**Dexterous robot hand with display stand**

**Who needs it**
- Public universities, technical colleges and science centres that teach and show robotic gripping. They buy by tender, repair in their own workshops and keep equipment for years.
- They need a right hand of human size that stands on a table for display and also works on a robot arm.

**What it must do**
- 20 joints, with 10 movements commanded separately. It makes a fist, spreads its fingers and pinches.
- Push with 15 N at the pad of each digit. Each finger also carries 15 N sideways.
- Hold 25 kg hung across the four closed fingers, with no current.
- Close fully within 1.5 s, without load.
- Report the angle of each commanded movement, and touch at all five tips.

**Limits**
- Height on its stand: 220 mm at most. Stand: 160 mm across at most.
- Palm: 100 mm wide and 70 mm deep at most, without the thumb.
- Mass without stand: 1 kg at most.
- Nothing of the hand may sit on the arm's side of the wrist face.

**Fits with**
- Our arm adapter: four M3 screws and a 3 mm dowel on a 40 mm circle, and a 12 mm centring spigot. The stand uses the same face.
- Supply: 24 V, 72 W at most, with CAN, through one four-pin M8 plug to IEC 61076-2-104.

**Use and safety**
- Indoors, dry, at room temperature. It grips for about a tenth of the time.
- Load tests are done on an arm or with the stand clamped down.
- With the power off and all covers on, staff must be able to open a closed digit by hand.
- A damaged finger must be replaceable with hand tools.

**Volume and price**
- 300 a year.
- A premium product. Function and repair score above price, but the price is still compared.

# The design

**1. What 15 N and 25 kg ask**

The middle finger is the longest: 39.5 and 28 mm between pins, with the load 15 mm up the end segment. At the root, 15 N × 82.5 mm = 1.24 N m. If one drive also bends the two outer joints, it works against all three. They turn at about 1 : 1.3 : 0.45, so it needs 15 × (82.5 + 1.3 × 43 + 0.45 × 15) = 2.2 N m. I allow 2.4 with pin friction.

Sideways, the index finger asks 15 N × 94 mm = 1.4 N m at a spread axis 15 mm below its root. The hanging load gives each finger 61 N. At 25 mm from the root that is 1.5 N m, so gripping sizes the finger drive and hanging sizes the frame.

**2. Ten motors for twenty joints**

A motor in every joint loses on torque. The end joint needs 15 N × 15 mm = 0.23 N m, and a 10 × 22 mm gearmotor gives 0.08. Tendons stretch, and would need a brake or a self-locking winch to hold without current.

So four motors bend the fingers, three spread them and three move the thumb. All ten sit in the hand, because the arm's side of the wrist must stay free. Crossed struts make the outer finger joints follow: 78° at the root brings about 102° and 35° (98° and 37° on the little finger). The middle finger does not spread, because the others spread away from it.

**3. A worm in each bend drive**

A 16 × 34 mm gearmotor gives 0.24 N m, a fifth of the root load, so it needs another stage. Spur gears would be more efficient but would need a brake. A single-start worm of module 0.5 and 6 mm pitch diameter has a lead angle of 4.8°, and locks at a friction of 0.12.

- Finger: 0.24 N m × 30 teeth × 35% = 2.5 N m, against 2.4.
- Thumb bend: 0.31 × 30 × 35% = 3.25 N m, against an estimated 2.9.
- Thumb base: 0.25 × 36 × 25% = 2.25 N m, against 15 N × 132 mm = 2.0.

A finger's worm takes 2.4 N m / 7.5 mm = 320 N of thrust. A 4 × 9 × 4 mm ball thrust bearing carries it, so the motor only turns the worm. The thumb's base worms see about 220 N and run on bronze faces, which makes their cases 4 mm shorter.

The worms are hardened 42CrMo4 and the wheels phosphor bronze. An M10 × 0.5 adjuster sets the end float: 7° back is 0.01 mm.

**4. Spreading a finger without moving its motor**

If the motor rocked with the little finger, its tail, 37 mm below the spread axis, would move 37 × sin 20° = 12.7 mm. At a 20 mm pitch, 16 mm motors have 4 mm between them. So the motors stay in the palm. A crowned bronze hexagon on the motor's shaft sits on the spread axis and turns a steel cup on the worm. The motors of the three spreading fingers lean 5°, which keeps the coupling within 15°.

Each spread drive is an M3 × 0.5 screw, a nut and a link on a 10 mm lever. 1.4 N m puts 140 N on the screw. At 15% efficiency that takes 0.074 N m of the motor's 0.08. The screw's collar runs between a bronze bush and a gland, so the motor takes no thrust. The screw locks too.

**5. The thumb carries its own bend motor**

A bend motor in the palm would have to drive across two moving axes. Instead it lies along the 65.5 mm first segment. A carrier turns 43° about the palm's normal and holds the 75° swing stage. The swing motor lies front to back, which sets the depth of the palm.

The yoke has only 1.4 mm of metal on each side of its wheel slot, so it is quenched and tempered 420 stainless. Two side struts lift the thumb's root as its middle joint bends, and a third curls the tip.

**6. A metal frame inside covers that carry nothing**

A load-bearing plastic palm loses. With 25 kg square to the palm, 245 N × 86 mm acts where the 4.5 mm plate meets the neck. Over the 25.8 mm of the neck beside its wire channel that is about 240 MPa, far above what nylon bears. 7075-T6 yields at about 500 MPa.

Kept at 4.5 mm, the 23 mm wide neck would see 245 N × 107 mm / 78 mm³ = 340 MPa before the plug's hole is counted. It is therefore 12.5 mm deep and blends into the plate at 6 mm radius. A stainless bridge in front carries the other ends of the spread axes.

**7. Wiring, touch and opening by hand**

One board behind the frame drives the ten motors and reads ten potentiometers and five touch films. Each of the 25 leads has its own plug. Each film's flat tail runs down the side of its digit in grooves of the sleeves, and each film has its own resettable fuse.

All ten motors at rated current would ask 4.1 A. The controller keeps the sum under 3 A; the five bend motors together need 2.3 A.

Each worm has a 1.5 mm hexagon in its top. Slots in the sleeves and palm cover, and a hole in the back cover, let a key reach it.

**8. How the pieces are made at 300 a year**

- Frame, cases and cores: milled 7075-T6. Bearing seats are H6 and within 0.01 mm of their place, because the meshes have only 0.03 mm of backlash. Castings would need the same machining after their tooling.
- Shafts, bushes, glands and adjusters: turned. Worms are also hardened and ground; their wheels are milled.
- Struts, levers and links: laser-cut stainless with reamed eyes.
- Covers and sleeves: nylon powder printing in PA12, then paint. Three finger sizes and many undercuts would need costly moulds.
- Fingertips: moulded silicone.
- Stand: a turned 6061 plate, 137 × 9 mm, with three countersunk holes near its rim for screws into the table.
- Bought: motors, thrust bearings, potentiometers, touch films, connectors, pins and screws.

**9. Order of assembly, and changing a finger**

1. Press the bushes into the cases. Fit wheel, shaft, worm, bearing and adjuster.
2. Pin the cores and struts, lay the touch tail along them, then slide on the sleeves.
3. Screw flange and post to the frame. Fit the thumb and its rotation drive.
4. Add middle, index, ring and little finger, each with its motor, then the bridge.
5. Fit the spread screws, glands and motors from below.
6. Fit plug and board, and connect the leads.
7. Bolt on the stand and close the covers.

No finger is pressed into the frame. To change one, take off the covers, board, spread drives and bridge.

**10. Check against the brief**

- 20 joints, 10 commanded: met.
- Human size: met, 189.5 mm from wrist face to middle fingertip; men's hands average about 190.
- Fist, spread and pinch: met by geometry. The controller must keep the digits off each other.
- 15 N at each pad: to be tested. The finger drive has 4% in hand on estimated motor data, and a load at the very end of the tip exceeds its rating.
- 15 N sideways: to be tested, with about 5% in hand at full index spread.
- 25 kg without current: frame met by calculation; the whole hand to be tested, with the load on the first segments.
- Closing in 1.5 s: met without load. Fingers take 78 / 66 = 1.2 s, the thumb's swing 75 / 62 = 1.2 s.
- Height 220 mm: met, 198.5. Stand 160 mm: met, 137.
- Palm 100 × 70 mm: met, 86.7 × 62.3 over rib and motor bulge.
- Mass 1 kg: to be weighed. The budget is 800 g; adding up the pieces gives nearer 0.9 kg. The stand adds 355 g.
- Arm's side of the wrist free, adapter and plug: met. The wrist face has sunk screw heads, a 12 mm bore, and four M3 threads and a 3 mm dowel hole on a 40 mm circle. The plug is the M8 asked for.
- 24 V, 72 W: met by limiting current, so not every motor can work at its rating at once.
- Angles and touch: met, with ten potentiometers and five films.
- Opening by hand: met for the fingers, from 4° of bend. Missed for the thumb: swung fully across the palm, it leaves the key of its swing drive almost no room. The thumb's shell must be cut back beside that key until it turns freely, and then tested; how far has to be worked out, as a side strut runs close behind it. Missed too for the spread drives, which have no release. Each needs one that a key reaches with the covers on, to free a person's finger caught between two of the hand's; the way in has to be worked out. The model that follows has neither change yet, and must not be released without both.
- Finger exchange: met with hand tools and a forked driver, but it is a long job. On an arm the hand must come off its adapter first, and on display its stand must come off the table, because one screw of the palm cover is reached from below.
- Indoor use: met. The joints are greased but not sealed.
- Gripping a tenth of the time: to be tested. The motors are chosen for that duty, and the thumb's base motors should warm by about 25 K.
- Price: not costed. Made and bought pieces must be priced before a tender.
- Standing on a table: met with the stand screwed down. Loose on a table, the hand tips at a push of about 4 N on the fingertip, so three 4.5 mm holes near the stand's rim fix it to the table whenever it is on display. A push of 100 N then puts at most 100 × 190 / 128 = 148 N on one screw, which a 4 mm screw in wood bears. Three countersunk 4 × 25 mm wood screws must come with the stand, and aren't in the parts list yet; moving it takes a screwdriver.

Weak spots still open:
- The new wheel flanks bear an estimated 560 to 610 MPa. That is high for bronze, and their wear is untested. Their life must be worked out and proved on a rig; if it is short, the wheels need a larger module.
- There is no overload clutch, and the teeth begin to yield at an estimated 50 N on the straight thumb's tip. Either a clutch goes between wheel and digit, or the buyers must be asked to accept that limit.
- A straight fingertip has an estimated 1.7 mm of play. Pinching small objects must show whether the backlash has to come down.

design.py (build123d, millimetres) builds the pieces and their assembly, and ends with product, the parts list, where each made piece names the folder of its shop programs. Its other words: bodies: what moves as one, the first standing still; joins: how the copies of a body hold; joints: a tree, each at 0 in the pose drawn; loops: pins that close a linkage; couples: gears, screws, belts and cables; cables: drawn only; order: each copy with the way it comes from, and how far; show: about six seconds of the product at work; yearly: how many are made in a year; spec: the ratings, loads, sizes and flows of such a product; drives: what moves each axis; tools: tool points with their payload; tolerances: datums, sizes and fits that matter, by piece. Part 1 of 4:

FILE: design.py
"""Five-finger robot hand (right hand, 20 joints, 10 motors, worms and links) on its display plate."""

import math
from functools import cache

from build123d import *


# A segment's own frame: origin on its root pin, X along that pin, Y towards the back of the digit, Z towards its tip.
# In outlines (u, v) is a corner, (u, v, r) a rounded corner, and (u, v, r, EYE) a circle that the outline wraps.
EYE = "eye"

# ---------------------------------------------------------------- axes
FINGER_PITCH, LITTLE_X, FINGER_Y = 20, -32, -7
# finger: size, height of the root axis, spread as it stands, whole spread, side that it spreads to
FINGERS = {"little": ("short", 100, 2.5, 20, -1), "ring": ("standard", 103, 2, 12, -1),
           "middle": ("long", 108, 0, 0, 0), "index": ("standard", 103, 2, 12, 1)}
# size: first and middle segment from pin to pin, lower edge of the first sleeve at the front and at the back
SIZES = {"short": (31.5, 22.5, 0.5, 5), "standard": (38, 26, -2, 1), "long": (39.5, 28, -2, -1)}
END_LENGTH = 23
# The struts give 78, 102 and 35 (little finger 78, 98 and 37; thumb 38, 38 and 27); coupled joints and struts are listed with room to spare
ROOT_TRAVEL, MIDDLE_TRAVEL, END_TRAVEL = 78, 105, 38
SPREAD_DROP = 15  # spread axis under the root axis
SWING_AT = (26.5, -11.5, 26.5)
ROTATION_RISE = 5  # rotation axis over the middle of the swing wheel
SWING_POSE, THUMB_RISE, THUMB_KINK, THUMB_TIP_KINK = 15, 17.5, 3, -10
YOKE_LENGTH, THUMB_FIRST, THUMB_MIDDLE, THUMB_END = 20.5, 65.5, 31, 24
# The controller keeps the digits off each other, and limits the thumb's bend where it is rotated up against the palm's side
ROTATION_RANGE, SWING_RANGE, THUMB_TRAVEL = (-10, 33), (0, 75), (38, 40, 31)

# ---------------------------------------------------------------- fits and fasteners
RUN = 0.02  # added to an eye that runs on a bought pin
SLIP = 0.06  # play of what is only pushed together
BOND = 0.03  # room for retaining compound round a pin
JOURNAL = 0.02  # taken off a made shaft that runs
TIGHT = 0.006  # an ISO 8734 pin is m6; it is pressed into its reamed hole with retaining compound
TURNED_TIGHT = 0.015  # added to a bush or trunnion that is pressed in
GRIP = 0.02  # what a plug or grommet is squeezed by
LEAD = 0.3  # lead-in chamfer
SMALL_LEAD = 0.15  # the same on pin holes in thin walls
PIN, STRUT_PIN, SHAFT, SLIM_EYE = 2, 2.5, 3, 1.85
FLAT = 1  # flat of a 3 mm D-shaft, from its axis
CLEAR = {1.6: 1.8, 2: 2.4, 3: 3.4}
SUNK_HEAD = {2: 4.48, 3: 6.72}  # ISO 10642
PAN_HEAD = {1.6: (3.2, 1.3), 2: (4, 1.6), 3: (5.6, 2.4)}  # ISO 7045
SET_SCREWS = {2: (3, 0.9), 3: (5, 1.5)}  # ISO 4026: length, key
SHIM, SHIMS = 0.2, {3: 6, 4: 8, 6: 8}  # thickness, and the outside for each bore
INSERT_D, INSERT_LENGTH = 3, 3

# ---------------------------------------------------------------- worm stage: wheel about X, worm along Z, motor below
MODULE, PRESSURE_ANGLE, BACKLASH, END_FLOAT = 0.5, 20, 0.03, 0.01
WORM_D, WORM_THREAD, WORM_NECK, WORM_JOURNAL = 6, 6.4, 4.7, 4
WORM_TOP, WORM_COLLAR, WORM_SEAT = 7, -5.6, -6.2
LEAD_ANGLE = math.degrees(math.atan(MODULE / WORM_D))  # 4.8: with its journals it locks itself down to a friction of 0.07
DRIVE_SOCKET, RELEASE_SOCKET, CHIP_ROOM = (2.5, 3), (1.5, 1.8), 0.5  # hexagons for ISO 2936 keys: across flats, depth
KEY_WAY, KEY_FROM = 2.4, 4  # width of the release key's slots, and the bend from which a finger's sleeve lets it pass
FINGER_TEETH, BASE_TEETH, WHEEL_WIDTH = 30, 36, 5
FINGER_CENTRES, BASE_CENTRES = ((WORM_D + MODULE * teeth) / 2 for teeth in (FINGER_TEETH, BASE_TEETH))
FINGER_DRIVE_PIN, SWING_DRIVE_RADIUS, ROTATION_DRIVE_PIN = (2, 10), 6, (-8.5, 0)
ARM_EYE, ARM_SLOT, ARM_FACE = 2.1, 13, 7.8  # a bend wheel's arm: its eye, the end of its slot in the core, and the face that its set screw enters
SHAFT_FLAT, SHAFT_FLAT_WIDTH, WHEEL_SCREWS = 1.2, 3, {"Bend": 55, "Swing": 235}  # flat under a wheel's set screw, and the screw's angle from the mesh
THRUST_BEARING = (4, 9, 4, 1.2)  # F4-9M: bore, outside, height, thickness of a washer
ADJUSTER_D, ADJUSTER_LENGTH, ADJUSTER_THREAD, FINE_PITCH = 10, 4.2, 2.2, 0.5  # M10 x 0.5
SPANNER_HOLE, SPANNER_CIRCLE, SPANNER_DEPTH, SPANNER_SLOT = 1.2, 6.8, 1.5, (1, 0.6)
CARRIER_BORE, CARRIER_SEAT, CARRIER_BUSH, CARRIER_FLANGE, CARRIER_LIP, CARRIER_BOSS = 6, 9, 4, 11.2, 0.6, 6.2
CASE_HALF, CASE_TOP, CASE_BEHIND, CASE_ROUND = 6, 7.2, 5.4, 2
WORM_BORE, BORE_TOP, BASE_FOOT = 9, 5.2, -10.5
BEND_FOOT = BASE_FOOT - THRUST_BEARING[2]
POCKET_HALF, POCKET_FRONT, POCKET_BEFORE, POCKET_FLOOR, SUMP_HALF, SUMP_FLOOR = 4.5, -3.6, 3.5, -7.5, 3.3, -8.5
NOSE_WALL = (6, -8)  # the base stages' cases close in under the wheel, for a wall round the adjuster's thread
LARGE_CORNER, CORNER, SMALL_CORNER = 3.1, 1.6, 1.1  # inside corners left by the 6, 3 and 2 mm cutters
BUSH_D, BUSH_LENGTH, BUSH_FLANGE, BUSH_LIP = 4, 2, 5.1, 0.5
SHAFT_HEAD, SHAFT_HEAD_WIDTH = 4.2, 0.45
# gear motor: diameter and length of its head, diameter of its can, whole length
FINGER_MOTOR, THUMB_MOTOR, BASE_MOTOR, SPREAD_MOTOR = (15, 17, 16, 34), (13, 18, 12, 36), (13, 16, 13, 36), (10, 10, 10, 22)
MOTOR_FLAT, MOTOR_FLAT_LENGTH = 0.3, 9.5
JAW_LENGTH, JAW_OUT, JAW_GAP, JAW_BEVEL, JAW_SCREW = 4.7, 7.8, 3.5, 3.7, 2.3  # seat of a thumb motor
BALL_REACH, BALL_ACROSS, BALL_HALF, BALL_NECK, MOTOR_LEAN = 3, 4.9, 0.9, 4, 5  # a finger's motor stands in the palm, with its coupling's ball on the spread axis
CUP_D, CUP_MOUTH, CUP_TOP, CUP_SOCKET = 7, -1.2, 3.2, (5, 2.7)  # the cup round that ball, from the spread axis
MOUNT_R, MOUNT_TOP, MOUNT_FOOT, MOUNT_NOSE, MOUNT_NOSE_TOP = 8.7, -1.5, (-3, 8.5), 3, -4
MOUNT_SET_SCREW, MOUNT_FRONT_SCREW, MOUNT_BACK_SCREWS = -7, (0, -13), [(6.5, -10), (6.5, -15)]
OVERRUN = 1.5  # degrees from the end of a range to its metal stop
SENSOR_R, SENSOR_HEIGHT, SENSOR_EAR, SENSOR_REACH, SENSOR_ROTOR = 4.2, 2, 0.7, 9.9, 4.6
THUMB_SENSOR_TURN, SWING_SENSOR_TURN = 10, 37

# ---------------------------------------------------------------- fingers
ROOT_ANCHOR = (-5.5, -2.5)  # first strut's pin in the bright fork
MIDDLE_CRANK = {"short": (2.3, -4.5), "standard": (3.1, -3.9), "long": (3.1, -3.9)}  # its other pin, from the middle joint
MIDDLE_ANCHOR = (-2.9, 0.4)  # second strut's cross pin, from the middle joint
END_CRANK = (4.7, -2.5)  # its other pin, from the end joint
STRUT_WIDTH, STRUT_SLOT, WHEEL_SLOT = 3, 1.6, 2.55
END_STRUT = (1.7, 1.1)  # eye and half waist of a strut that curls an end segment
FORK_HALF, FORK_BACK, FORK_FLOOR, FORK_RELIEF, FORK_FOOT = 4, -4.6, -4.8, -1.3, -7.7
LEG_GAP, LEG_END, LEG_EYE, LEG_RELIEF = (1.5, 16.3), 3, 2.6, 17.5  # legs of the gear case
LEG_FLOAT = 0.015  # each way along the spread axis; the two shims that bear the grip are picked for it, and to centre the ball in its cup
FIXED_DROP = 18.5  # front dowel of the middle finger's case under its root axis
HUB_HALF, OUTER_HALF, INNER_HALF, SIDE_PLAY = 3.95, 5, 3.5, 0.05  # cores
CORE_FRONT, CORE_BACK, WEB_FRONT = -4.7, 7.1, 4.3
SHOULDER, THROAT = 7.5, 5.45  # stops, 1 to 2 degrees past the range: on the case, and on the fork, short of the first strut's dead point
FIRST_SCREW, MIDDLE_SCREW, THUMB_SCREW, SCREW_SEAT = 16.5, 8.5, 16.5, 8.6  # sleeve screws
PADDLE_HALF, PADDLE_TOP, END_SLOT = 3.4, 20, 3.4
ARRAY_WIDTH, ARRAY_LENGTH, ARRAY_THICK, ARRAY_FROM = 9.6, 14.4, 0.4, 5.3
FLEX_WIDTH, FLEX_THICK = 1, 0.1  # the array's tail: one layer of 12 micron rolled copper in the middle of its polyimide
FLEX_Y, FLEX_SPAN, FLEX_JOG, FLEX_BOW = 1.2, 5.5, 3.5, 3  # it passes behind a joint's axis, bends over this span each side, steps aside, and has a bow of slack
SPLICE, SPLICE_TOP = (1.2, 1.8, 3.5), -7.5  # where the tail is soldered to its round lead and potted, on the side of the gear case
SLIDE = 0.2  # room between a sleeve and what it slides over
BOSS_R, BOSS_TOP, BOSS_GAP = 5.6, 8.3, 0.3  # round bosses over the joint pins
CRANK_ROOM, COLLAR_BEVEL = (0.3, 3), 0.5  # depth and reach of the relief in a sleeve's back, and the chamfer inside a collar
ROOT_NOTCH, MIDDLE_NOTCH = (-4.5, 4.3), 5.5
SCOOP_R, FIRST_SCOOP, MIDDLE_SCOOP = 8, 11.5, 9
SIDE_HOLE, FIRST_SIDE_HOLE, MIDDLE_SIDE_HOLE = 2.4, (-3, 15), (-2.5, 12)  # in the side of each sleeve that faces away from the thumb
STRUT_NOTCH = (2.6, 8.6)  # half width and top of the notch in the middle finger's first sleeve
COLLAR_TOP, CAP_R = 7.5, 8
PAD_PROUD = 1  # the soft pad stands before its hard collar

# ---------------------------------------------------------------- spread drives
LEVER_ARM, LEVER_DOWEL, LEVER_THICK, LINK_LENGTH = 10, 4, 2, 7
NUT_HALF, NUT_TOP, NUT_BOTTOM, NUT_SLOT, NUT_KEEPER = 3, 2.3, -9, -2.6, LINK_LENGTH
SHELF_DROP, SHELF_THICK, SHELF_HALF, SHELF_BEVEL = 16.5, 8.5, 4.6, 2.5  # the lead screw's housing on the bridge; its top under the spread axis
LEAD_SCREW, THRUST_COLLAR, GLAND_LENGTH, SCREW_SOCKET = 7.2, 1, 2.7, (1.5, 2.2)  # the screw's height over its shelf, its collar, the gland under that, its hexagon
SPREAD_NOSE, NOSE_LENGTH = 7, 2.5  # M7 x 0.5
NUT_PIN_PROUD, STOP_GROOVE, SPREAD_OVERRUN = 2, 2.5, 1  # the nut's pin before its flat, the width of its groove in the bridge, and degrees from full spread to the groove's end

# ---------------------------------------------------------------- thumb
STAGE_TILT = 6  # the bend motor's tail rises into the shell
THUMB_ANCHOR, THUMB_CRANK, THUMB_END_ANCHOR = (6.4, 3.9), (-7.4, 1.3), (-4, 1.6)  # strut pins
SIDE_STRUT_AT, SIDE_STRUT_THICK, ROOT_SLOT_END = 6.15, 2, -56.1
SHELL_SCREWS, SHELL_SCREW_SEAT = [(-5.2, 17), (-5.7, 35.5)], -7.2
TONGUE_HALF, TONGUE_ROOT, TONGUE_END, TONGUE_PINS = 3, -21, -37.5, [(-4.6, 31.5), (-4.6, 41.5)]
SHELL_ROOM, EAR_FACE, THUMB_BOSS_R, THUMB_BOSS_TOP, SHELL_END = 8.5, 11, 7.3, 12.3, 7.6
THUMB_LUG_R = 4.4
STOP_SCREW, STOP_SEAT, STOP_TOP, STOP_STEP, STOP_FROM, STOP_TO = (-0.9, 17), -4.7, -10.4, 15, 13.8, 22.4
CARRIER_SLOT, CARRIER_BACK, CARRIER_SPINE, CASE_EDGE, HEEL_REACH = -10, BASE_FOOT - JAW_LENGTH, 4.2, 1.2, 9
LUG_HALF, THUMB_HUB, HORN_ROOT, STOP_KEY = 2, 15, 2, STOP_SEAT + 0.8
ROTATION_TIP, WHEEL_HUB = 5, (7.2, 0.5)
CLIP = (5, 11, 0.7)  # DIN 6799: groove, outside, thickness
ROTATION_END, ROTATION_BACK, ROTATION_BAR = 9.4, 18.3, (24, -23.5)  # the rotation case, and its bar over the motor
ROTATION_FIXINGS = [(21.2, -21.3), (21.2, -16.6), (16, 7.3)]  # dowel, screw, dowel

# ---------------------------------------------------------------- frame
PLATE_D, PLATE_THICK, PLATE_AT = 137, 9, (-1, 4)
WRIST_CIRCLE, WRIST_PILOT, PILOT_HEIGHT, PLATE_SINK, DRIVER_HOLE = 40, 12, 2, 1, 5
TABLE_CIRCLE, TABLE_BORE, TABLE_SINK = 120, 4.5, 2.25  # countersunk holes for 4 mm screws into the table: loose, the hand tips at 4 N on a fingertip
FOOT_TOP, FLANGE_TOP = 12, 13.3
FRAME_FRONT, FRAME_BACK, FRAME_PADS, FRAME_FOOT, FRAME_STEP = 13, 17.5, 18, -6, 21
NECK_FRONT, NECK_TOP, NECK_BLEND, NECK_SIDES = 5, 36.7, 6, (-26.8, 10.8)  # the deep neck under the rotation motor, and its blend into the plate
BRIDGE_FRONT, BRIDGE_BACK = -15.1, -12.1
POST, POST_D, POST_SPIGOT, POST_SEAT, POST_THREAD = (-30.8, 41.5), 7, 5, 1, 8
FOOT_SCREWS, FOOT_DOWELS = [(-18.5, -2.5), (-18.5, 11), (-6, 13.5)], [(-9, -3), (-12, 7)]
BOARD_X, BOARD_Z, BOARD_THICK = (-33.3, 34.8), (37.3, 74.5), 1.6
BOARD_SCREWS = [(-30.4, 53), (31.5, 53), (-30.4, 71), (11, 71)]
GAP_PAD, GAP_PAD_AT = 12, (-17, 54)
BACK_SCREWS, COVER_FOOT = [(-22, 93), (18, 93.5), (-28, 33.5)], (-5, -13)
PLUG_AT, PLUG_THREAD, PLUG_SEAT, PLUG_BOSS, PLUG_WELL = (-10, 26), 8, 23, 11.6, 14
FINGER_LEADS_Z, WRIST_LEADS_Z = 80.3, 34.8  # where the leads pass through the frame
CABLE_WINDOWS = [(-19.6, FINGER_LEADS_Z), (0.4, FINGER_LEADS_Z), (22.7, FINGER_LEADS_Z), (PLUG_AT[0], WRIST_LEADS_Z)]
# what a lead serves: width, depth and height of its socket (JST ACH with 2, 3 and 4 ways, and Molex Pico-Lock 1.5)
CONNECTORS = {"motor": (4.2, 4.3, 1.4), "angle": (5.4, 4.3, 1.4), "touch": (6.6, 4.3, 1.4), "supply": (9.8, 6.1, 2)}
OUTER_ROW, INNER_ROW, WRIST_ROW, SOCKET_GAP, PLUG_HEAD = 73, 65.6, 40.7, 1.1, 2
# sockets side by side, one for each lead: height of their mouths, left end, leads
SOCKET_ROWS = [(OUTER_ROW, -27.2, ("little touch", "little bend angle", "ring touch", "ring bend angle", "middle touch")),
               (OUTER_ROW, 14.2, ("middle bend angle", "index touch", "index bend angle")),
               (INNER_ROW, -24.5, ("little bend motor", "little spread motor", "ring bend motor", "ring spread motor", "little spread angle",
                                   "ring spread angle", "index spread angle", "middle bend motor", "index spread motor", "index bend motor")),
               (WRIST_ROW, -20.9, ("thumb rotation motor",)),
               (WRIST_ROW, PLUG_AT[0] - CONNECTORS["supply"][0] / 2, ("supply",)),
               (WRIST_ROW, -3.3, ("thumb touch", "thumb bend angle", "thumb swing angle", "thumb bend motor", "thumb swing motor", "thumb rotation angle"))]

# ---------------------------------------------------------------- skin
# Sections: z, left, right, front, back, y of the widest line, fullness in front and behind (0.55 round, 1 nearly square), slope.
WALL, SEAM, PARTING = 1.6, 0.1, -1
FOOT = (FOOT_TOP, -26.5, 31, -21.5, 29, 1, 0.8, 0.88, 0)
HEEL = [(FOOT_TOP + SEAM, *FOOT[1:]), (17, -31.5, 35, -23.3, 30.4, -1, 0.82, 0.88, 0), (23, -36, 38.5, -24.6, 31, -3, 0.84, 0.88, 0),
        (30, -38.5, 40.5, -25.3, 31, -5, 0.86, 0.88, 0), (38, -39, 41, -25.5, 31, -6, 0.88, 0.88, 0)]
PALM = [HEEL[-1], (56.5, -40.5, 41, -23, 30, -6, 0.92, 0.9, 0), (82.5, -43, 42.5, -23.5, 26.5, -6, 0.95, 0.95, 0.17)]
BAND_TOP = (97.6, -41.5, 41, -20.5, 22, -6, 0.95, 0.92, 0.3)
RIB_HEIGHT, RIB_PROUD, BAND_WALL, WEB_END = 4.8, 0.6, 1.4, -6
FINGER_POCKETS = {"little": (-8.4, 8.8), "ring": (-9, 8.8), "middle": (-7.4, 8.5), "index": (-7.4, 10.4)}
PALM_SCREWS, PALM_SCREW_SEAT, BACK_SCREW_SEAT = [(-20.5, 68.5), (16.5, 68.5)], -20.8, 21.3
BLISTER_ROOM = 0.4  # round the swing motor's tail
BAND_BLEND = 1
FIST_CORNER = 7.5  # the band's corner under the closed and spread little finger, from its spread axis
THUMB_SLOT = (18.5, 21, 31.5)  # from x, between these heights
THUMB_SHELL = [(2, -10.2, 10.2, -10.5, 10.5, 0, 0.95, 0.98, 0), (19, -11.6, 11.6, -11, 15, 0, 0.88, 0.82, 0),
               (37, -12, 12, -10.8, 17.8, 0, 0.86, 0.74, 0), (55, -11.7, 11.7, -10.6, 19.1, 0, 0.86, 0.76, 0),
               (65, -11.2, 11.2, -10.2, 18.5, 0, 0.86, 0.78, 0), (75, -10.4, 10.4, -9.4, 16.5, 0, 0.86, 0.8, 0)]
THUMB_SLEEVE = [(4, -10.8, 10.8, -9.6, 18.2, 0, 0.82, 0.8, 0), (12, -10, 10, -8.5, 14.6, 0, 0.82, 0.78, 0),
                (21, -9, 9, -7.3, 11.7, 1, 0.82, 0.78, 0), (THUMB_MIDDLE + 1.5, -8.1, 8.1, -6.1, 9.4, 1, 0.85, 0.84, 0)]
THUMB_CAP = [(2, -8.4, 8.4, -6.6, 9, 0.5, 0.75, 0.8, 0), (8, -8, 8, -7.4, 7.5, 0, 0.72, 0.72, 0),
             (15, -7.6, 7.6, -7.2, 6, -0.3, 0.72, 0.76, 0), (19.5, -6.3, 6.3, -6, 4.8, -0.4, 0.65, 0.68, 0),
             (22.4, -4.1, 4.1, -3.9, 3.3, -0.2, 0.6, 0.6, 0), (THUMB_END, -1, 1, -1.1, 0.9, -0.1, 0.55, 0.55, 0)]


# ================================================================ sketches and features
def turned(point, angle):
    c, s = math.cos(math.radians(angle)), math.sin(math.radians(angle))
    return point[0] * c - point[1] * s, point[0] * s + point[1] * c


def raised(point, height):
    return point[0], point[1] + height


def outline(*nodes):
    """A face of lines and tangent arcs through corners and round eyes, counter-clockwise."""
    circles = [(Vector(*node[:2]), node[2] if EYE in node else 0) for node in nodes]
    runs = []
    for (a, ra), (b, rb) in zip(circles, circles[1:] + circles[:1]):
        out = (b - a).normalized().rotate(Axis.Z, -math.degrees(math.acos((ra - rb) / (b - a).length)))
        runs.append([a + out * ra, b + out * rb])
    ways, arcs = [(b - a).normalized() for a, b in runs], []
    for k, node in enumerate(nodes):
        if len(node) == 3:
            back = node[2] * math.tan(math.radians(ways[k - 1].get_angle(ways[k])) / 2)
            runs[k - 1][1] -= ways[k - 1] * back
            runs[k][0] += ways[k] * back
        if len(node) > 2:
            arcs.append(Edge.make_tangent_arc(runs[k - 1][1], ways[k - 1], runs[k][0]))
    return Face(Wire([Edge.make_line(a, b) for a, b in runs if (b - a).length > 1e-6] + arcs))


def box(u0, u1, v0, v1, r=0):
    return outline(*((u, v, r) if r else (u, v) for u, v in ((u0, v0), (u1, v0), (u1, v1), (u0, v1))))


def disc(centre, r):
    return Pos(*centre) * Face(Wire.make_circle(r))


def d_shape(d, flat):
    """A circle with a flat on its -u side."""
    half = math.sqrt(d * d / 4 - flat * flat)
    return Face(Wire([Edge.make_three_point_arc((-flat, -half), (d / 2, 0), (-flat, half)), Edge.make_line((-flat, half), (-flat, -half))]))


def hexagon(across):
    return outline(*(turned((across / math.sqrt(3), 0), 60 * k) for k in range(6)))


def level(axis, at):
    """The sketch plane across an axis: (y, z) for x, (x, z) for y, (x, y) for z."""
    return {"x": Plane.YZ.offset(at), "y": Plane.XZ.offset(-at), "z": Plane.XY.offset(at)}[axis]


def along(axis, sign=1):
    return Vector(*(math.copysign(1, sign) * (axis == name) for name in "xyz"))


def pad(axis, sketch, start, end, mode=Mode.ADD):
    extrude(level(axis, start) * sketch, amount=abs(end - start), dir=along(axis, end - start), mode=mode)


def pocket(axis, sketch, start, end):
    pad(axis, sketch, start, end, Mode.SUBTRACT)


def spin(axis, centre, start, sign, profile, mode=Mode.ADD):
    """Revolves a profile of (radius, depth) about an axis through centre, from start in the direction of sign."""
    mouth = Plane(level(axis, start).from_local_coords(centre), z_dir=along(axis, sign))
    revolve(mouth * (Plane.XZ * outline(*profile)), Axis(mouth.origin, mouth.z_dir), mode=mode)


def turning(*profile):
    spin("z", (0, 0), 0, 1, profile)


def holes(axis, centres, d, start, end, lead=0):
    """Holes from start to end, with a 90 degree chamfer or countersink at the mouth."""
    r, depth = d / 2, abs(end - start)
    mouth = [(r + lead, 0), (r, lead)] if lead else [(r, 0)]
    for centre in centres:
        spin(axis, centre, start, end - start, [(0, 0), *mouth, (r, depth), (0, depth)], Mode.SUBTRACT)


def sunk_holes(axis, centres, thread, start, end, sink=0):
    holes(axis, centres, CLEAR[thread], start, end, (SUNK_HEAD[thread] - CLEAR[thread]) / 2 + sink)


def hexagon_socket(size, mouth, way):
    """Drilled along Z, with room for the chips, and broached."""
    across, depth = size
    holes("z", [(0, 0)], across + SIDE_PLAY, mouth, mouth + way * (depth + CHIP_ROOM))
    pocket("z", hexagon(across), mouth, mouth + way * depth)


def spanner_slot():
    pocket("z", box(-SPANNER_SLOT[0] / 2, SPANNER_SLOT[0] / 2, -ADJUSTER_D, ADJUSTER_D), 0, SPANNER_SLOT[1])


def section(z, x0, x1, y0, y1, mid, front, back, slope):
    x = (x0 + x1) / 2
    ring = [Vector(u, v, z + slope * v) for u, v in ((x1, mid), (x1, y1), (x, y1), (x0, y1), (x0, mid), (x0, y0), (x, y0), (x1, y0), (x1, mid))]
    quarters = [(*ring[2 * k:2 * k + 3], full) for k, full in enumerate((back, back, front, front))]
    return Wire([Edge.make_bezier(a, a + (corner - a) * full, b + (corner - b) * full, b) for a, corner, b, full in quarters])


def skin(rows, ruled=False):
    return Solid.make_loft([section(*row) for row in rows], ruled)


def inset(row, by, lift=0):
    return (row[0] + lift, row[1] + by, row[2] - by, row[3] + by, row[4] - by, *row[5:])


def inside(rows, wall):
    """The rows of the room behind a wall of even thickness."""
    room = []
    for k, row in enumerate(rows):
        a, b = rows[max(k - 1, 0)], rows[min(k + 1, len(rows) - 1)]
        room.append((row[0], *(row[i] + (-1) ** (i + 1) * wall * math.hypot(1, (b[i] - a[i]) / (b[0] - a[0])) for i in range(1, 5)), *row[5:]))
    return room


# ---------------------------------------------------------------- places worked out from the sizes
FINGER_X = {name: LITTLE_X + k * FINGER_PITCH for k, name in enumerate(FINGERS)}
SPREAD_AXES = {name: (FINGER_X[name], f[1] - SPREAD_DROP) for name, f in FINGERS.items() if f[3]}
SHELVES = {name: (x - FINGERS[name][4] * LEVER_ARM, z - SHELF_DROP) for name, (x, z) in SPREAD_AXES.items()}
SPREAD_Y = BRIDGE_BACK + NUT_HALF + 2 * SIDE_PLAY
STOP_GROOVE_FLOOR = BRIDGE_BACK - NUT_PIN_PROUD - SLIDE
LEG_FRONT, LEG_BACK = BRIDGE_BACK - FINGER_Y + SHIM + LEG_FLOAT + LEVER_THICK, FRAME_FRONT - FINGER_Y - SHIM - LEG_FLOAT
GLAND_TOP, SCREW_TAIL = -BUSH_LENGTH - THRUST_COLLAR - 2 * END_FLOAT, NOSE_LENGTH + SLIDE - SHELF_THICK
FIXED_SCREW, BRIDGE_DOWEL = ((FINGER_X["middle"], FINGERS["middle"][1] - drop) for drop in (SPREAD_DROP, FIXED_DROP))
FIXED_DOWELS = [(FIXED_SCREW[0] + side * LEVER_DOWEL, FIXED_SCREW[1]) for side in (-1, 1)]
MOTOR_Y = FINGER_Y + FINGER_CENTRES
MOTOR_FACES = {name: Pos(FINGER_X[name], MOTOR_Y, f[1] - SPREAD_DROP) * Rot(0, f[4] * MOTOR_LEAN, 0) * Pos(0, 0, -BALL_REACH) for name, f in FINGERS.items()}
MOUNTS_ON_BRIDGE, MOUNTS_ON_FRAME = ([tuple((face * Pos(x, 0, z)).position)[::2] for face in MOTOR_FACES.values() for x, z in screws]
                                     for screws in ([MOUNT_FRONT_SCREW], MOUNT_BACK_SCREWS))
MOUNT_SCREW_SEAT = FRAME_FRONT + 2.4
ROTATION_AXIS = (SWING_AT[0], SWING_AT[2] + ROTATION_RISE)
CASE_FIXINGS = [(ROTATION_AXIS[0] + x, ROTATION_AXIS[1] + z) for z, x in ROTATION_FIXINGS]
FAR_DOWEL, NEAR_DOWEL = CASE_FIXINGS[::2]  # the one near the mesh locates the case, and the far one is bonded into the frame
ROTATION_Y = SWING_AT[1] - CARRIER_BACK + WHEEL_WIDTH / 2
BEARING_BOSS = ROTATION_Y + WHEEL_WIDTH / 2 + WHEEL_HUB[1] + CARRIER_LIP
CLIP_Y = FRAME_PADS + CARRIER_LIP + SHIM
ROTATION_SENSOR_Y, ROTATION_SENSOR_TURN = CLIP_Y + 2, 15
SWING_DRIVE_PIN, CARRIER_PIN = turned((-SWING_DRIVE_RADIUS, 0), -SWING_POSE), (CARRIER_BACK + CARRIER_SLOT) / 2
# wheel: teeth, first and last gap in pitches from the tooth that meshes as drawn, drive pin, bore
WHEELS = {"Bend": (FINGER_TEETH, (-8.5, 1.5), FINGER_DRIVE_PIN, SHAFT), "Swing": (BASE_TEETH, (-2.5, 12.5), SWING_DRIVE_PIN, SHAFT),
          "Rotation": (BASE_TEETH, (-3.5, 5.5), ROTATION_DRIVE_PIN, ROTATION_TIP)}
WORM_SHOULDER = BORE_TOP - BUSH_LIP - END_FLOAT
WORM_TAILS = {"Finger": CUP_TOP - SPREAD_DROP, "Thumb bend": BEND_FOOT + SLIDE, "Thumb base": BASE_FOOT + SLIDE}
CUP_ROOM = WORM_TAILS["Finger"] + SEAM - (WORM_SEAT - THRUST_BEARING[2] - ADJUSTER_LENGTH)
YOKE_ANCHOR = raised(turned(THUMB_ANCHOR, THUMB_RISE), YOKE_LENGTH)
WRIST_HOLES = [turned((WRIST_CIRCLE / 2, 0), 45 + 90 * k) for k in range(4)]
WRIST_DOWEL = (0, WRIST_CIRCLE / 2)
TABLE_HOLES = [turned((TABLE_CIRCLE / 2, 0), 30 + 120 * k) for k in range(3)]  # clear of the covers, the supply plug and the thumb


def from_thumb_root(y, z, *more):
    """A point of the first thumb segment in the frame of its worm stage."""
    return (*turned((y, z - THUMB_FIRST), STAGE_TILT), *more)


def sensor_screw(turn, centre=(0, 0)):
    u, v = turned((0, -SENSOR_REACH), turn)
    return centre[0] + u, centre[1] + v


def span(anchor, crank, length):
    return math.dist(anchor, raised(crank, length))


# ================================================================ worm stage
def make_worm(kind):
    """One hardened piece with its journals, driven by the hexagon in its tail. A key in its top winds the joint open when the power is off."""
    tip, root, lead, tail = WORM_D / 2 + MODULE, WORM_D / 2 - 1.25 * MODULE, math.pi * MODULE, WORM_TAILS[kind]
    lower, neck, upper, thread = (WORM_JOURNAL - JOURNAL) / 2, WORM_NECK / 2, (SHAFT - JOURNAL) / 2, WORM_THREAD / 2
    flank = math.tan(math.radians(PRESSURE_ANGLE))
    floor, mouth = lead / 4 - 1.25 * MODULE * flank, lead / 4 + 1.5 * MODULE * flank
    gap = Plane.XZ * outline((root, -floor), (tip + MODULE / 2, -mouth), (tip + MODULE / 2, mouth), (root, floor))
    with BuildPart() as worm:
        turning((0, tail), (lower - SMALL_LEAD, tail), (lower, tail + SMALL_LEAD), (lower, WORM_SEAT), (WORM_D / 2, WORM_SEAT), (WORM_D / 2, WORM_COLLAR),
                (neck, WORM_COLLAR), (neck, -thread), (tip, -thread), (tip, thread), (neck, thread), (neck, WORM_SHOULDER), (upper, WORM_SHOULDER),
                (upper, WORM_TOP - LEAD), (upper - LEAD, WORM_TOP), (0, WORM_TOP))
        groove = sweep(gap, Edge.make_helix(lead, lead, WORM_D / 2), is_frenet=True, mode=Mode.PRIVATE)
        for k in range(-3, 3):
            add(Pos(0, 0, k * lead) * groove, mode=Mode.SUBTRACT)
        hexagon_socket(DRIVE_SOCKET, tail, 1)
        hexagon_socket(RELEASE_SOCKET, WORM_TOP, -1)
    return worm.part


def make_worm_adjuster(kind):
    """The worm's lower journal. A pin spanner runs it in until the worm has no end float, and backs it off 7 degrees; thread locker keeps it there."""
    bore, pilot, r = WORM_JOURNAL / 2, (WORM_BORE - JOURNAL) / 2, ADJUSTER_D / 2
    with BuildPart() as adjuster:
        turning((bore, 0), (r, 0), (r, ADJUSTER_THREAD - LEAD), (r - LEAD, ADJUSTER_THREAD), (pilot, ADJUSTER_THREAD),
                (pilot, ADJUSTER_LENGTH - LEAD), (pilot - LEAD, ADJUSTER_LENGTH), (bore, ADJUSTER_LENGTH))
        if kind == "Finger":
            holes("z", [(0, 0)], CUP_D + 2 * SLIDE, 0, CUP_ROOM)
            spanner_slot()
        else:
            holes("z", [(0, side * SPANNER_CIRCLE / 2) for side in (-1, 1)], SPANNER_HOLE, 0, SPANNER_DEPTH)
    return adjuster.part


def make_coupling_cup():
    """Its hexagon stem is bonded into the finger worm's tail, behind the thrust bearing and the adjuster."""
    r = CUP_D / 2
    with BuildPart() as cup:
        turning((0, CUP_MOUTH), (r - SMALL_LEAD, CUP_MOUTH), (r, CUP_MOUTH + SMALL_LEAD), (r, CUP_TOP - LEAD), (r - LEAD, CUP_TOP), (0, CUP_TOP))
        pad("z", hexagon(DRIVE_SOCKET[0] - BOND), CUP_TOP, CUP_TOP + DRIVE_SOCKET[1] - SLIDE)
        hexagon_socket(CUP_SOCKET, CUP_MOUTH, 1)
    return cup.part


def ball_across(z):
    return math.sqrt(BALL_ACROSS ** 2 - 4 * z ** 2)


def make_coupling_ball():
    """A crowned hexagon, which drives its cup at up to 15 degrees as the finger spreads. It is the part that wears, and is changed without the motor."""
    with BuildPart() as ball:
        pad("z", disc((0, 0), BALL_NECK / 2), SLIDE, BALL_REACH)
        loft([Pos(0, 0, BALL_REACH + z) * hexagon(ball_across(z)) for z in (-BALL_HALF, 0, BALL_HALF)])
        hexagon_socket((DRIVE_SOCKET[0], BALL_REACH + BALL_HALF), 0, 1)
    return ball.part


@cache
def tooth_gap(teeth):
    """The room on +X that the worm's thread sweeps out of the wheel as the two roll together, so that they touch across the whole face."""
    pitch, r, slope = MODULE * teeth / 2, WORM_D / 2, math.tan(math.radians(PRESSURE_ANGLE))

    def on_worm(radius, z, side):
        half = math.pi * MODULE / 4 + BACKLASH / 2 - (radius - r) * slope
        return pitch + r - math.sqrt(radius ** 2 - z ** 2), MODULE / 2 * math.asin(z / radius) + side * half

    def on_wheel(radius, z, side):
        (x, y), (x1, y1) = on_worm(radius, z, side), on_worm(radius + 1e-4, z, side)
        contact = (pitch - x) * (x1 - x) / (y1 - y)
        return *turned((x, contact), math.degrees((y - contact) / pitch)), z

    def profile(z):
        tip, last, floor = r + MODULE, math.hypot(r - 1.5 * MODULE, z), on_worm(r + 1.25 * MODULE, z, 0)[0]
        roots = [(floor, on_worm(tip, z, side)[1], z) for side in (-1, 1)]
        edges = [Edge.make_line(*roots)]
        for side, root in zip((-1, 1), roots):
            flank = [on_wheel(radius, z, side) for radius in (tip, (tip + last) / 2, last)]
            edges += [Edge.make_line(root, flank[0]), Edge.make_three_point_arc(*flank), Edge.make_line(flank[2], (2 * pitch, 0, z))]
        return Wire(edges)

    return Solid.make_loft([profile((WHEEL_WIDTH + SEAM) * k / 8) for k in range(-4, 5)])


def wheel_blank(kind):
    """The sector that takes the teeth, the hub, and the eye of the drive pin. A bend wheel's arm takes the torque past the throat of its core."""
    teeth, gaps, drive_pin, bore = WHEELS[kind]
    (first, last), rim = (360 / teeth * k for k in gaps), MODULE * (teeth / 2 - 2)
    sector = [turned((rim, 0), first), *(turned((2 * rim, 0), first + (last - first) * k / 3) for k in range(4)), turned((rim, 0), last)]
    hub = {"Bend": [turned((ARM_FACE, -2), WHEEL_SCREWS["Bend"]), (*turned((ARM_FACE, 2), WHEEL_SCREWS["Bend"]), CORNER),
                    (*drive_pin, ARM_EYE, EYE), (-2.35, 3.62, -1.9, EYE), (0, 0, 2.4, EYE)],
           "Swing": [(*drive_pin, 2.1, EYE), (0, 0, 4.2, EYE)], "Rotation": [(*drive_pin, 2.5, EYE), (0, 0, 4.2, EYE)]}[kind]
    with BuildPart() as blank:
        Cylinder(MODULE * (teeth / 2 + 1.5), WHEEL_WIDTH, rotation=(0, 0, 180))
        pad("z", disc(drive_pin, 3.5), -WHEEL_WIDTH / 2, WHEEL_WIDTH / 2)
        pad("z", outline(*sector, *hub), -WHEEL_WIDTH, WHEEL_WIDTH, Mode.INTERSECT)
        if kind == "Rotation":
            pad("z", disc((0, 0), WHEEL_HUB[0] / 2), 0, WHEEL_WIDTH / 2 + WHEEL_HUB[1])
        holes("z", [(0, 0)], bore, -WHEEL_WIDTH, WHEEL_WIDTH)
        holes("z", [drive_pin], PIN + BOND, -WHEEL_WIDTH, WHEEL_WIDTH)
    return blank.part


def make_worm_wheel(kind):
    """Throated bronze, run in with its worm."""
    teeth, (first, last) = WHEELS[kind][:2]
    pitch, throat = 360 / teeth, Plane.XZ * disc(((WORM_D + MODULE * teeth) / 2, 0), WORM_D / 2 - MODULE)
    with BuildPart() as wheel:
        add(wheel_blank(kind))
        revolve(Rot(0, 0, (first - 1) * pitch) * throat, Axis.Z, (last - first + 2) * pitch, mode=Mode.SUBTRACT)
        for k in range(round(last - first) + 1):
            add(Rot(0, 0, (first + k) * pitch) * tooth_gap(teeth), mode=Mode.SUBTRACT)
        if kind in WHEEL_SCREWS:
            extrude(Rot(0, 0, WHEEL_SCREWS[kind]) * (Plane.YZ * disc((0, 0), 1)), amount=MODULE * teeth, mode=Mode.SUBTRACT)
    return wheel.part


def make_wheel_shaft():
    """The wheel's set screw bears on its middle flat, and so clocks the flat of its stub, which fills the potentiometer's wiper, to the joint."""
    r, stub, head, end = (SHAFT - JOURNAL) / 2, SHAFT / 2, CASE_HALF + SIDE_PLAY, CASE_HALF + SENSOR_HEIGHT
    with BuildPart() as shaft:
        turning((0, -CASE_HALF), (r - LEAD, -CASE_HALF), (r, LEAD - CASE_HALF), (r, head), (SHAFT_HEAD / 2, head),
                (SHAFT_HEAD / 2, head + SHAFT_HEAD_WIDTH), (stub, head + SHAFT_HEAD_WIDTH), (stub, end - LEAD), (stub - LEAD, end), (0, end))
        pocket("z", box(-SHAFT, -FLAT, -SHAFT, SHAFT), head + SHAFT_HEAD_WIDTH, end)
        pocket("z", box(-SHAFT, -SHAFT_FLAT, -SHAFT, SHAFT), -SHAFT_FLAT_WIDTH / 2, SHAFT_FLAT_WIDTH / 2)
    return shaft.part


def make_bush():
    """Drawn into its seat from inside the case, up to its flange, which is the thrust face."""
    bore, r, flange = SHAFT / 2, (BUSH_D + TURNED_TIGHT) / 2, BUSH_FLANGE / 2
    with BuildPart() as bush:
        turning((bore, 0), (flange, 0), (flange, BUSH_LIP), (r, BUSH_LIP), (r, BUSH_LENGTH - SMALL_LEAD), (r - SMALL_LEAD, BUSH_LENGTH), (bore, BUSH_LENGTH))
    return bush.part


def worm_seat(centres, foot):
    """The closed bore that holds the worm and its grease, the seat of its upper bush, and the adjuster's thread."""
    holes("z", [(0, centres)], WORM_BORE, foot, BORE_TOP)
    holes("z", [(0, centres)], BUSH_D, foot, 2 * CASE_TOP)
    holes("z", [(0, centres)], ADJUSTER_D, foot, foot + ADJUSTER_THREAD + 2 * FINE_PITCH)


def wheel_pocket(front):
    """The room for a bend wheel and its core, with a sump of grease that the teeth dip into."""
    for half, corner, floor in ((POCKET_HALF, CORNER, POCKET_FLOOR), (SUMP_HALF, LARGE_CORNER, SUMP_FLOOR)):
        pocket("z", box(-half, half, front, FINGER_CENTRES - POCKET_BEFORE, corner), floor, CASE_TOP)


def wheel_seat(sensor_turn):
    """The seats of the two bushes, and the thread for the potentiometer."""
    holes("x", [(0, 0)], BUSH_D, CASE_HALF, -CASE_HALF)
    holes("x", [sensor_screw(sensor_turn)], 1.6, CASE_HALF, CASE_HALF - 3.6)


def motor_jaws(centres, foot, screw_from):
    """Two bored jaws centre a thumb motor on the case's foot, and a set screw on its flat takes its torque."""
    end = foot - 3 * JAW_LENGTH
    holes("z", [(0, centres)], BASE_MOTOR[0], foot, end)
    pocket("z", box(-JAW_OUT, JAW_OUT, centres - JAW_GAP, centres + JAW_GAP), foot, end)
    holes("y", [(0, foot - JAW_SCREW)], 3, screw_from, centres)


def bevel(centres, side, room=0):
    """Takes off a long back edge of a thumb stage's case."""
    x, y = side * (CASE_HALF + room), centres + JAW_OUT + room
    pocket("z", outline((x, y - JAW_BEVEL), (x, y), (x - side * JAW_BEVEL, y)), 2 * BEND_FOOT, 2 * CASE_TOP)


def gear_case(front, back, bottom):
    """The finger's root: worm stage, bright strut fork, and two legs."""
    rear = FINGER_CENTRES + CASE_BEHIND
    side = outline((front, bottom), (back, bottom), (back, -7.2, CORNER), (rear, -7.2, CORNER), (rear, CASE_TOP, CASE_ROUND), (-1, CASE_TOP, 3),
                   (-3.9, -0.5, SMALL_CORNER), (*ROOT_ANCHOR, 2, EYE), (FORK_BACK, -6, CORNER), (FORK_BACK, -9.5), (front, -11.2))
    with BuildPart() as case:
        pad("x", side, -CASE_HALF, CASE_HALF)
        pocket("x", box(*LEG_GAP, bottom, BEND_FOOT), -CASE_HALF, CASE_HALF)
        pocket("x", box(FINGER_CENTRES, back, bottom, -SPREAD_DROP - LEG_EYE), -CASE_HALF, CASE_HALF)
        wheel_pocket(POCKET_FRONT)
        pocket("z", box(-POCKET_HALF, POCKET_HALF, FORK_BACK + SLIDE, 0, CORNER), FORK_RELIEF, CASE_TOP)
        pocket("z", box(-STRUT_SLOT, STRUT_SLOT, -10, 0), FORK_FLOOR, CASE_TOP)
        for x in (FORK_HALF, -FORK_HALF - CASE_HALF):
            pocket("z", box(x, x + CASE_HALF, -12, FORK_BACK, CORNER), FORK_FOOT, CASE_TOP)
        worm_seat(FINGER_CENTRES, BEND_FOOT)
        wheel_seat(0)
        holes("x", [ROOT_ANCHOR], PIN, CASE_HALF, -CASE_HALF)
    return case.part


def make_finger_gear_case():
    """Its rear leg is relieved, to rock over the motor's face."""
    reach, rise = turned((2 * CASE_HALF, -LEG_EYE), LEG_RELIEF)
    relief = outline((-reach, -LEG_END), (reach, -LEG_END), (reach, rise), (0, 0, -LEG_EYE, EYE), (-reach, rise))
    with BuildPart() as case:
        add(gear_case(LEG_FRONT, LEG_BACK, -SPREAD_DROP - LEG_END))
        pocket("y", Pos(0, -SPREAD_DROP) * relief, LEG_GAP[1], LEG_BACK)
        for start, end in zip((LEG_FRONT, LEG_BACK), LEG_GAP):
            holes("y", [(0, -SPREAD_DROP)], SHAFT, start, end + (start < 0), LEAD)
        holes("y", [(side * LEVER_DOWEL, -SPREAD_DROP) for side in (-1, 1)], PIN, LEG_FRONT, LEG_GAP[0], SMALL_LEAD)
    return case.part


def make_fixed_gear_case():
    front, back = BRIDGE_BACK - FINGER_Y, FRAME_FRONT - FINGER_Y
    with BuildPart() as case:
        add(gear_case(front, back, -FIXED_DROP - LEG_END))
        holes("y", [(0, -FIXED_DROP)], PIN, front, LEG_GAP[0], LEAD)
        holes("y", [(0, -SPREAD_DROP)], 3, back, FINGER_CENTRES)
        holes("y", [(side * LEVER_DOWEL, -SPREAD_DROP) for side in (-1, 1)], PIN, back, LEG_GAP[1], SMALL_LEAD)
    return case.part


def make_motor_mount():
    """In its motor's frame. It spaces the bridge from the frame and leads the motor's heat into both; its screws are tightened with the ball in its cup."""
    head, length = FINGER_MOTOR[:2]
    front, back, (left, right) = BRIDGE_BACK - MOTOR_Y, FRAME_FRONT - MOTOR_Y, MOUNT_FOOT
    plan = outline((-MOUNT_NOSE, front), (MOUNT_NOSE, front), (MOUNT_NOSE, -MOUNT_R, LARGE_CORNER), (0, 0, MOUNT_R, EYE), (right, back), (left, back),
                   (0, 0, MOUNT_R, EYE), (-MOUNT_NOSE, -MOUNT_R, LARGE_CORNER))
    with BuildPart() as mount:
        pad("z", plan, -length, MOUNT_TOP)
        pocket("x", box(front, -MOUNT_R, MOUNT_NOSE_TOP, 0), -MOUNT_R, MOUNT_R)
        holes("z", [(0, 0)], head, -length, 0, LEAD)
        holes("y", [(0, MOUNT_SET_SCREW), MOUNT_FRONT_SCREW], 3, front, 0)
        holes("y", MOUNT_BACK_SCREWS, 2, back, back - 5)
    return mount.part


def make_rotation_case():
    """At the low end of the rotation, the carrier lands on its lower jaw."""
    seat, before, jaw, jaw_end = FRAME_FRONT - ROTATION_Y, BASE_CENTRES - POCKET_BEFORE, BASE_CENTRES - JAW_OUT, BASE_FOOT - JAW_LENGTH
    (top, end), (dowel_a, screw, dowel_b) = ROTATION_BAR, ROTATION_FIXINGS
    side = outline((jaw, jaw_end), (BASE_CENTRES, jaw_end, CORNER), (BASE_CENTRES, end), (top, end, 2), (top, BASE_FOOT, 2), (ROTATION_BACK, BASE_FOOT, CORNER),
                   (ROTATION_BACK, ROTATION_END, 2), (before, ROTATION_END), (before, WORM_COLLAR), NOSE_WALL, (jaw, BASE_FOOT))
    with BuildPart() as case:
        pad("x", side, -CASE_HALF, seat)
        worm_seat(BASE_CENTRES, BASE_FOOT)
        motor_jaws(BASE_CENTRES, BASE_FOOT, top)
        holes("x", [dowel_a, dowel_b], PIN, seat, -CASE_HALF, SMALL_LEAD)
        holes("x", [screw], 3, seat, 0)
    return case.part


# ================================================================ fingers
ROOT_HUB = [(0, 0, 3, EYE), (4.7, 1.5, 2), (4.7, SHOULDER, SMALL_CORNER), (CORE_BACK, SHOULDER)]


def end_head(length):
    """The head of a middle core, with a neck that clears the end core's crank pin."""
    return [(CORE_BACK, length - 9, 2), (2.7, length - 4.8, CORNER), (0, length, 2.7, EYE), (CORE_FRONT, length - 9, 3)]

def narrow(half, sketch):
    """Takes both sides down to a half width."""
    for side in (-1, 1):
        pocket("x", sketch, side * half, side * 2 * CASE_HALF)


def make_first_core(size):
    length = SIZES[size][0]
    anchor = raised(MIDDLE_ANCHOR, length)
    side = outline(*ROOT_HUB, (CORE_BACK, length - 10, 3), (0, length, 3, EYE), (*anchor, 1.8, EYE), (-2.8, length - 4, 2),
                   (CORE_FRONT, length - 17, 5), (CORE_FRONT, 8.6, 1), (-1, THROAT, 2), (-1, 3.1, SMALL_CORNER))
    fork = INNER_HALF + SIDE_PLAY
    with BuildPart() as core:
        pad("x", side, -OUTER_HALF, OUTER_HALF)
        narrow(HUB_HALF, box(-10, 10, -10, SHOULDER))
        pocket("y", box(-WHEEL_SLOT, WHEEL_SLOT, -10, length), -10, WEB_FRONT)
        pocket("y", box(-WHEEL_SLOT, WHEEL_SLOT, -10, ARM_SLOT, CORNER), -10, 10)
        pocket("y", box(-fork, fork, length - 11, length + 10, CORNER), -10, 10)
        holes("x", [(0, 0)], SHAFT, HUB_HALF, -HUB_HALF, SMALL_LEAD)
        holes("x", [FINGER_DRIVE_PIN, (0, length), anchor], PIN, OUTER_HALF, -OUTER_HALF, SMALL_LEAD)
        holes("y", [(0, FIRST_SCREW)], 2, CORE_BACK, WEB_FRONT)
    return core.part


def make_middle_core(size):
    length = SIZES[size][1]
    side = outline((0, 0, SLIM_EYE, EYE), (*MIDDLE_CRANK[size], 2, EYE), (CORE_BACK, 2, 3), *end_head(length),
                   (CORE_FRONT, MIDDLE_NOTCH), (1.2, 2.73, -SMALL_CORNER, EYE))
    with BuildPart() as core:
        pad("x", side, -INNER_HALF, INNER_HALF)
        pocket("y", box(-STRUT_SLOT, STRUT_SLOT, -10, length + 10), -10, WEB_FRONT)
        for start, end in ((-12, MIDDLE_SCREW - 3), (MIDDLE_SCREW + 3, length + 10)):
            pocket("y", box(-STRUT_SLOT, STRUT_SLOT, start, end, STRUT_SLOT), -10, 10)
        holes("x", [(0, 0), (0, length)], PIN + RUN, INNER_HALF, -INNER_HALF, SMALL_LEAD)
        holes("x", [MIDDLE_CRANK[size]], PIN, INNER_HALF, -INNER_HALF, SMALL_LEAD)
        holes("y", [(0, MIDDLE_SCREW)], 2, CORE_BACK, WEB_FRONT)
    return core.part


def make_end_core():
    """A fork with a paddle that backs the touch array."""
    side = outline((0, 0, PADDLE_HALF, EYE), (*END_CRANK, 1.8, EYE), (PADDLE_HALF, 4, 3), (PADDLE_HALF, PADDLE_TOP), (-PADDLE_HALF, PADDLE_TOP))
    fork = INNER_HALF + SIDE_PLAY
    with BuildPart() as core:
        pad("x", side, -OUTER_HALF, OUTER_HALF)
        pad("y", box(-OUTER_HALF, OUTER_HALF, -PADDLE_TOP, PADDLE_TOP, OUTER_HALF), -10, 10, Mode.INTERSECT)
        pocket("y", box(-fork, fork, -10, END_SLOT + SMALL_CORNER, CORNER), -10, 10)
        holes("x", [(0, 0), END_CRANK], PIN, OUTER_HALF, -OUTER_HALF, SMALL_LEAD)
    return core.part


def strut(length, pin, eye, waist, thick, bow=0):
    """A flat link along X; bow bends it aside near its far eye, to clear the joint's pin."""
    neck, knee = 1.8 * eye, length - 2.4 * eye
    with BuildPart() as link:
        pad("z", outline((0, 0, eye, EYE), (neck, -waist, 3), (knee, -waist - bow, 3), (length, 0, eye, EYE),
                         (knee + bow * 3, waist - bow, 1.5), (neck, waist, 3)), 0, thick)
        holes("z", [(0, 0), (length, 0)], pin, thick, 0)
    return link.part


def make_first_strut(size):
    return strut(span(ROOT_ANCHOR, MIDDLE_CRANK[size], SIZES[size][0]), PIN + RUN, 2, 1.4, STRUT_WIDTH, 0.5)


def make_second_strut(size):
    return strut(span(MIDDLE_ANCHOR, END_CRANK, SIZES[size][1]), PIN + RUN, *END_STRUT, STRUT_WIDTH)


def joint_bosses(length, r=BOSS_R):
    """Domed bosses that cover the ends of a joint's pins."""
    for side in (-1, 1):
        spin("x", (0, length), 0, side, [(0, OUTER_HALF + SLIDE), (r, OUTER_HALF + SLIDE), (r, BOSS_TOP - 0.5, 0.8), (0.45 * r, BOSS_TOP, 12), (0, BOSS_TOP)])


def sleeve_channel(screw, front=-PADDLE_HALF - ARRAY_THICK):
    """The way for the cores, the touch array and its lead, which the sleeve slides over from the tip, and the seat of its screw."""
    pocket("z", box(-OUTER_HALF - SLIDE, OUTER_HALF + SLIDE, front - SLIDE, CORE_BACK), -10, 60)
    pocket("z", box(-INNER_HALF - SLIDE, INNER_HALF + SLIDE, CORE_FRONT - SLIDE, 0), -10, 60)
    holes("y", [(0, screw)], SUNK_HEAD[2] + SLIDE, 25, SCREW_SEAT)
    sunk_holes("y", [(0, screw)], 2, SCREW_SEAT, 0)


def crank_room(length, half):
    """The relief inside a sleeve's back, which the next core's crank and its strut's eye swing through."""
    depth, reach = CRANK_ROOM
    pocket("z", box(-half - SLIDE, half + SLIDE, 0, CORE_BACK + depth), length - reach, length + reach)


def scoop(length, depth):
    """The round scoop in a sleeve's palm side, which the next segment folds into."""
    pocket("y", disc((0, length - depth + SCOOP_R), SCOOP_R), -12, -3)


def key_slot(least_bend):
    """The slot in a sleeve's back, through which the release key reaches the top of the worm."""
    pocket("x", Rot(0, 0, -least_bend) * box(FINGER_CENTRES - KEY_WAY / 2, 25, -5, 40), -KEY_WAY / 2, KEY_WAY / 2)


def flex_groove(face, way):
    """Room for the touch array's tail, beside a core or a gear case of this half width."""
    pocket("x", way, -face - FLEX_WIDTH - BOSS_GAP, 0)


def make_first_sleeve(size):
    length, _, front_edge, back_edge = SIZES[size]
    rows = [(-3, -9.5, 9.5, -8.7, 18.8, 1, 0.98, 0.98, 0), (8, -9.2, 9.2, -8.6, 17.6, 1, 0.92, 0.96, 0),
            ((length + 8) / 2, -8.4, 8.4, -8.1, 12.6, 1, 0.82, 0.88, 0), (length - SLIDE, -7.6, 7.6, -7.2, 8.9, 1, 0.8, 0.92, 0)]
    sensor, case = CASE_HALF + SENSOR_HEIGHT + BOSS_GAP, CASE_HALF + BOSS_GAP
    with BuildPart() as sleeve:
        add(skin(rows))
        pocket("x", outline((-12, -5), (22, -5), (22, back_edge), (ROOT_NOTCH[0], front_edge, 2), ROOT_NOTCH, (-12, ROOT_NOTCH[1])), -12, 12)
        pocket("x", box(-12, -3, length - BOSS_R - 1, length + 1), -12, 12)
        scoop(length, FIRST_SCOOP)
        joint_bosses(length)
        sleeve_channel(FIRST_SCREW, CORE_FRONT)
        crank_room(length, INNER_HALF)
        pocket("x", outline((-6, -5), (17.1, -5), (17.1, 3, 6), (15.2, SHOULDER + 2 * BOSS_GAP), (-3, SHOULDER + BOSS_GAP), (-6, 4)), -case, case)
        pocket("x", box(-8, SENSOR_R + 0.4, -8, SENSOR_R + 0.4, SENSOR_R), -sensor, sensor)
        pocket("x", outline((0, 0, 8.35, EYE), (-3, 16)), -FORK_HALF - 0.6, FORK_HALF + 0.6)
        flex_groove(CASE_HALF, box(CORE_FRONT, FLEX_Y + 1.3, 0, SHOULDER + FLEX_JOG))
        flex_groove(OUTER_HALF, outline((CORE_FRONT - SLIDE, 0), (FLEX_Y + 1.3, 0), (FLEX_Y + 1.3, length + BOSS_R), (-BOSS_R - 1, length + BOSS_R),
                                        (-BOSS_R - 1, length - BOSS_R), (CORE_FRONT - SLIDE, length - BOSS_R)))
        key_slot(KEY_FROM)
        holes("x", [FIRST_SIDE_HOLE], SIDE_HOLE, -12, 0)
        if size == "long":
            pocket("y", box(-STRUT_NOTCH[0], STRUT_NOTCH[0], 0, STRUT_NOTCH[1], 1.2), -12, 0)
    return sleeve.part


def make_middle_sleeve(size):
    length = SIZES[size][1]
    rows = [(SLIDE, -7.6, 7.6, -7.1, 8.9, 1, 0.8, 0.92, 0), (length - SLIDE, -7.5, 7.5, -6.9, 8.7, 1, 0.8, 0.92, 0)]
    with BuildPart() as sleeve:
        add(skin(rows))
        pocket("x", disc((0, 0), BOSS_R + BOSS_GAP), -12, 12)
        pocket("x", box(-12, 0, -1, MIDDLE_NOTCH), -12, 12)
        pocket("x", outline((-12, length - BOSS_R), (-3.5, length - BOSS_R, 1), (-1, length + 1), (-12, length + 1)), -12, 12)
        scoop(length, MIDDLE_SCOOP)
        joint_bosses(length)
        sleeve_channel(MIDDLE_SCREW)
        flex_groove(OUTER_HALF, box(FLEX_Y - 1.8, FLEX_Y + 1.3, 0, FLEX_SPAN + FLEX_JOG))
        holes("x", [MIDDLE_SIDE_HOLE], SIDE_HOLE, -12, 0)
        crank_room(length, OUTER_HALF)
    return sleeve.part


def end_core_room(gap):
    """The end core and its touch array, seen from the side."""
    front = -PADDLE_HALF - ARRAY_THICK - gap
    return outline((front, -1), (6.5, -1), (PADDLE_HALF + gap, 5), (PADDLE_HALF + gap, PADDLE_TOP + 1), (front, PADDLE_TOP + 1))


def make_end_collar():
    rim = (COLLAR_TOP, -CAP_R, CAP_R, PAD_PROUD - CAP_R, CAP_R + 0.1, 0, 0.56, 0.56, 0)
    rows = [(SLIDE, -7.4, 7.4, -5.8, 8.7, 0, 0.8, 0.9, 0), (4.8, -7.6, 7.6, -6.2, 8.2, 0, 0.68, 0.65, 0), inset(rim, 0, -2.1), rim]
    mouth = PADDLE_HALF + ARRAY_THICK + SEAM + SLIDE + COLLAR_BEVEL
    with BuildPart() as collar:
        add(skin(rows, ruled=True))
        narrow(OUTER_HALF - SEAM, disc((0, 0), BOSS_R + BOSS_GAP))
        pocket("x", end_core_room(SEAM), -OUTER_HALF - SEAM, OUTER_HALF + SEAM)
        pocket("x", outline((-mouth, 0), (0, 0), (0, mouth)), -INNER_HALF - BOSS_GAP, INNER_HALF + BOSS_GAP)  # clears the middle core in a fist
        pocket("z", box(-OUTER_HALF - SEAM, -1, -4.6, 0), 0, ARRAY_FROM + 1)  # way for the touch array's tail
    return collar.part
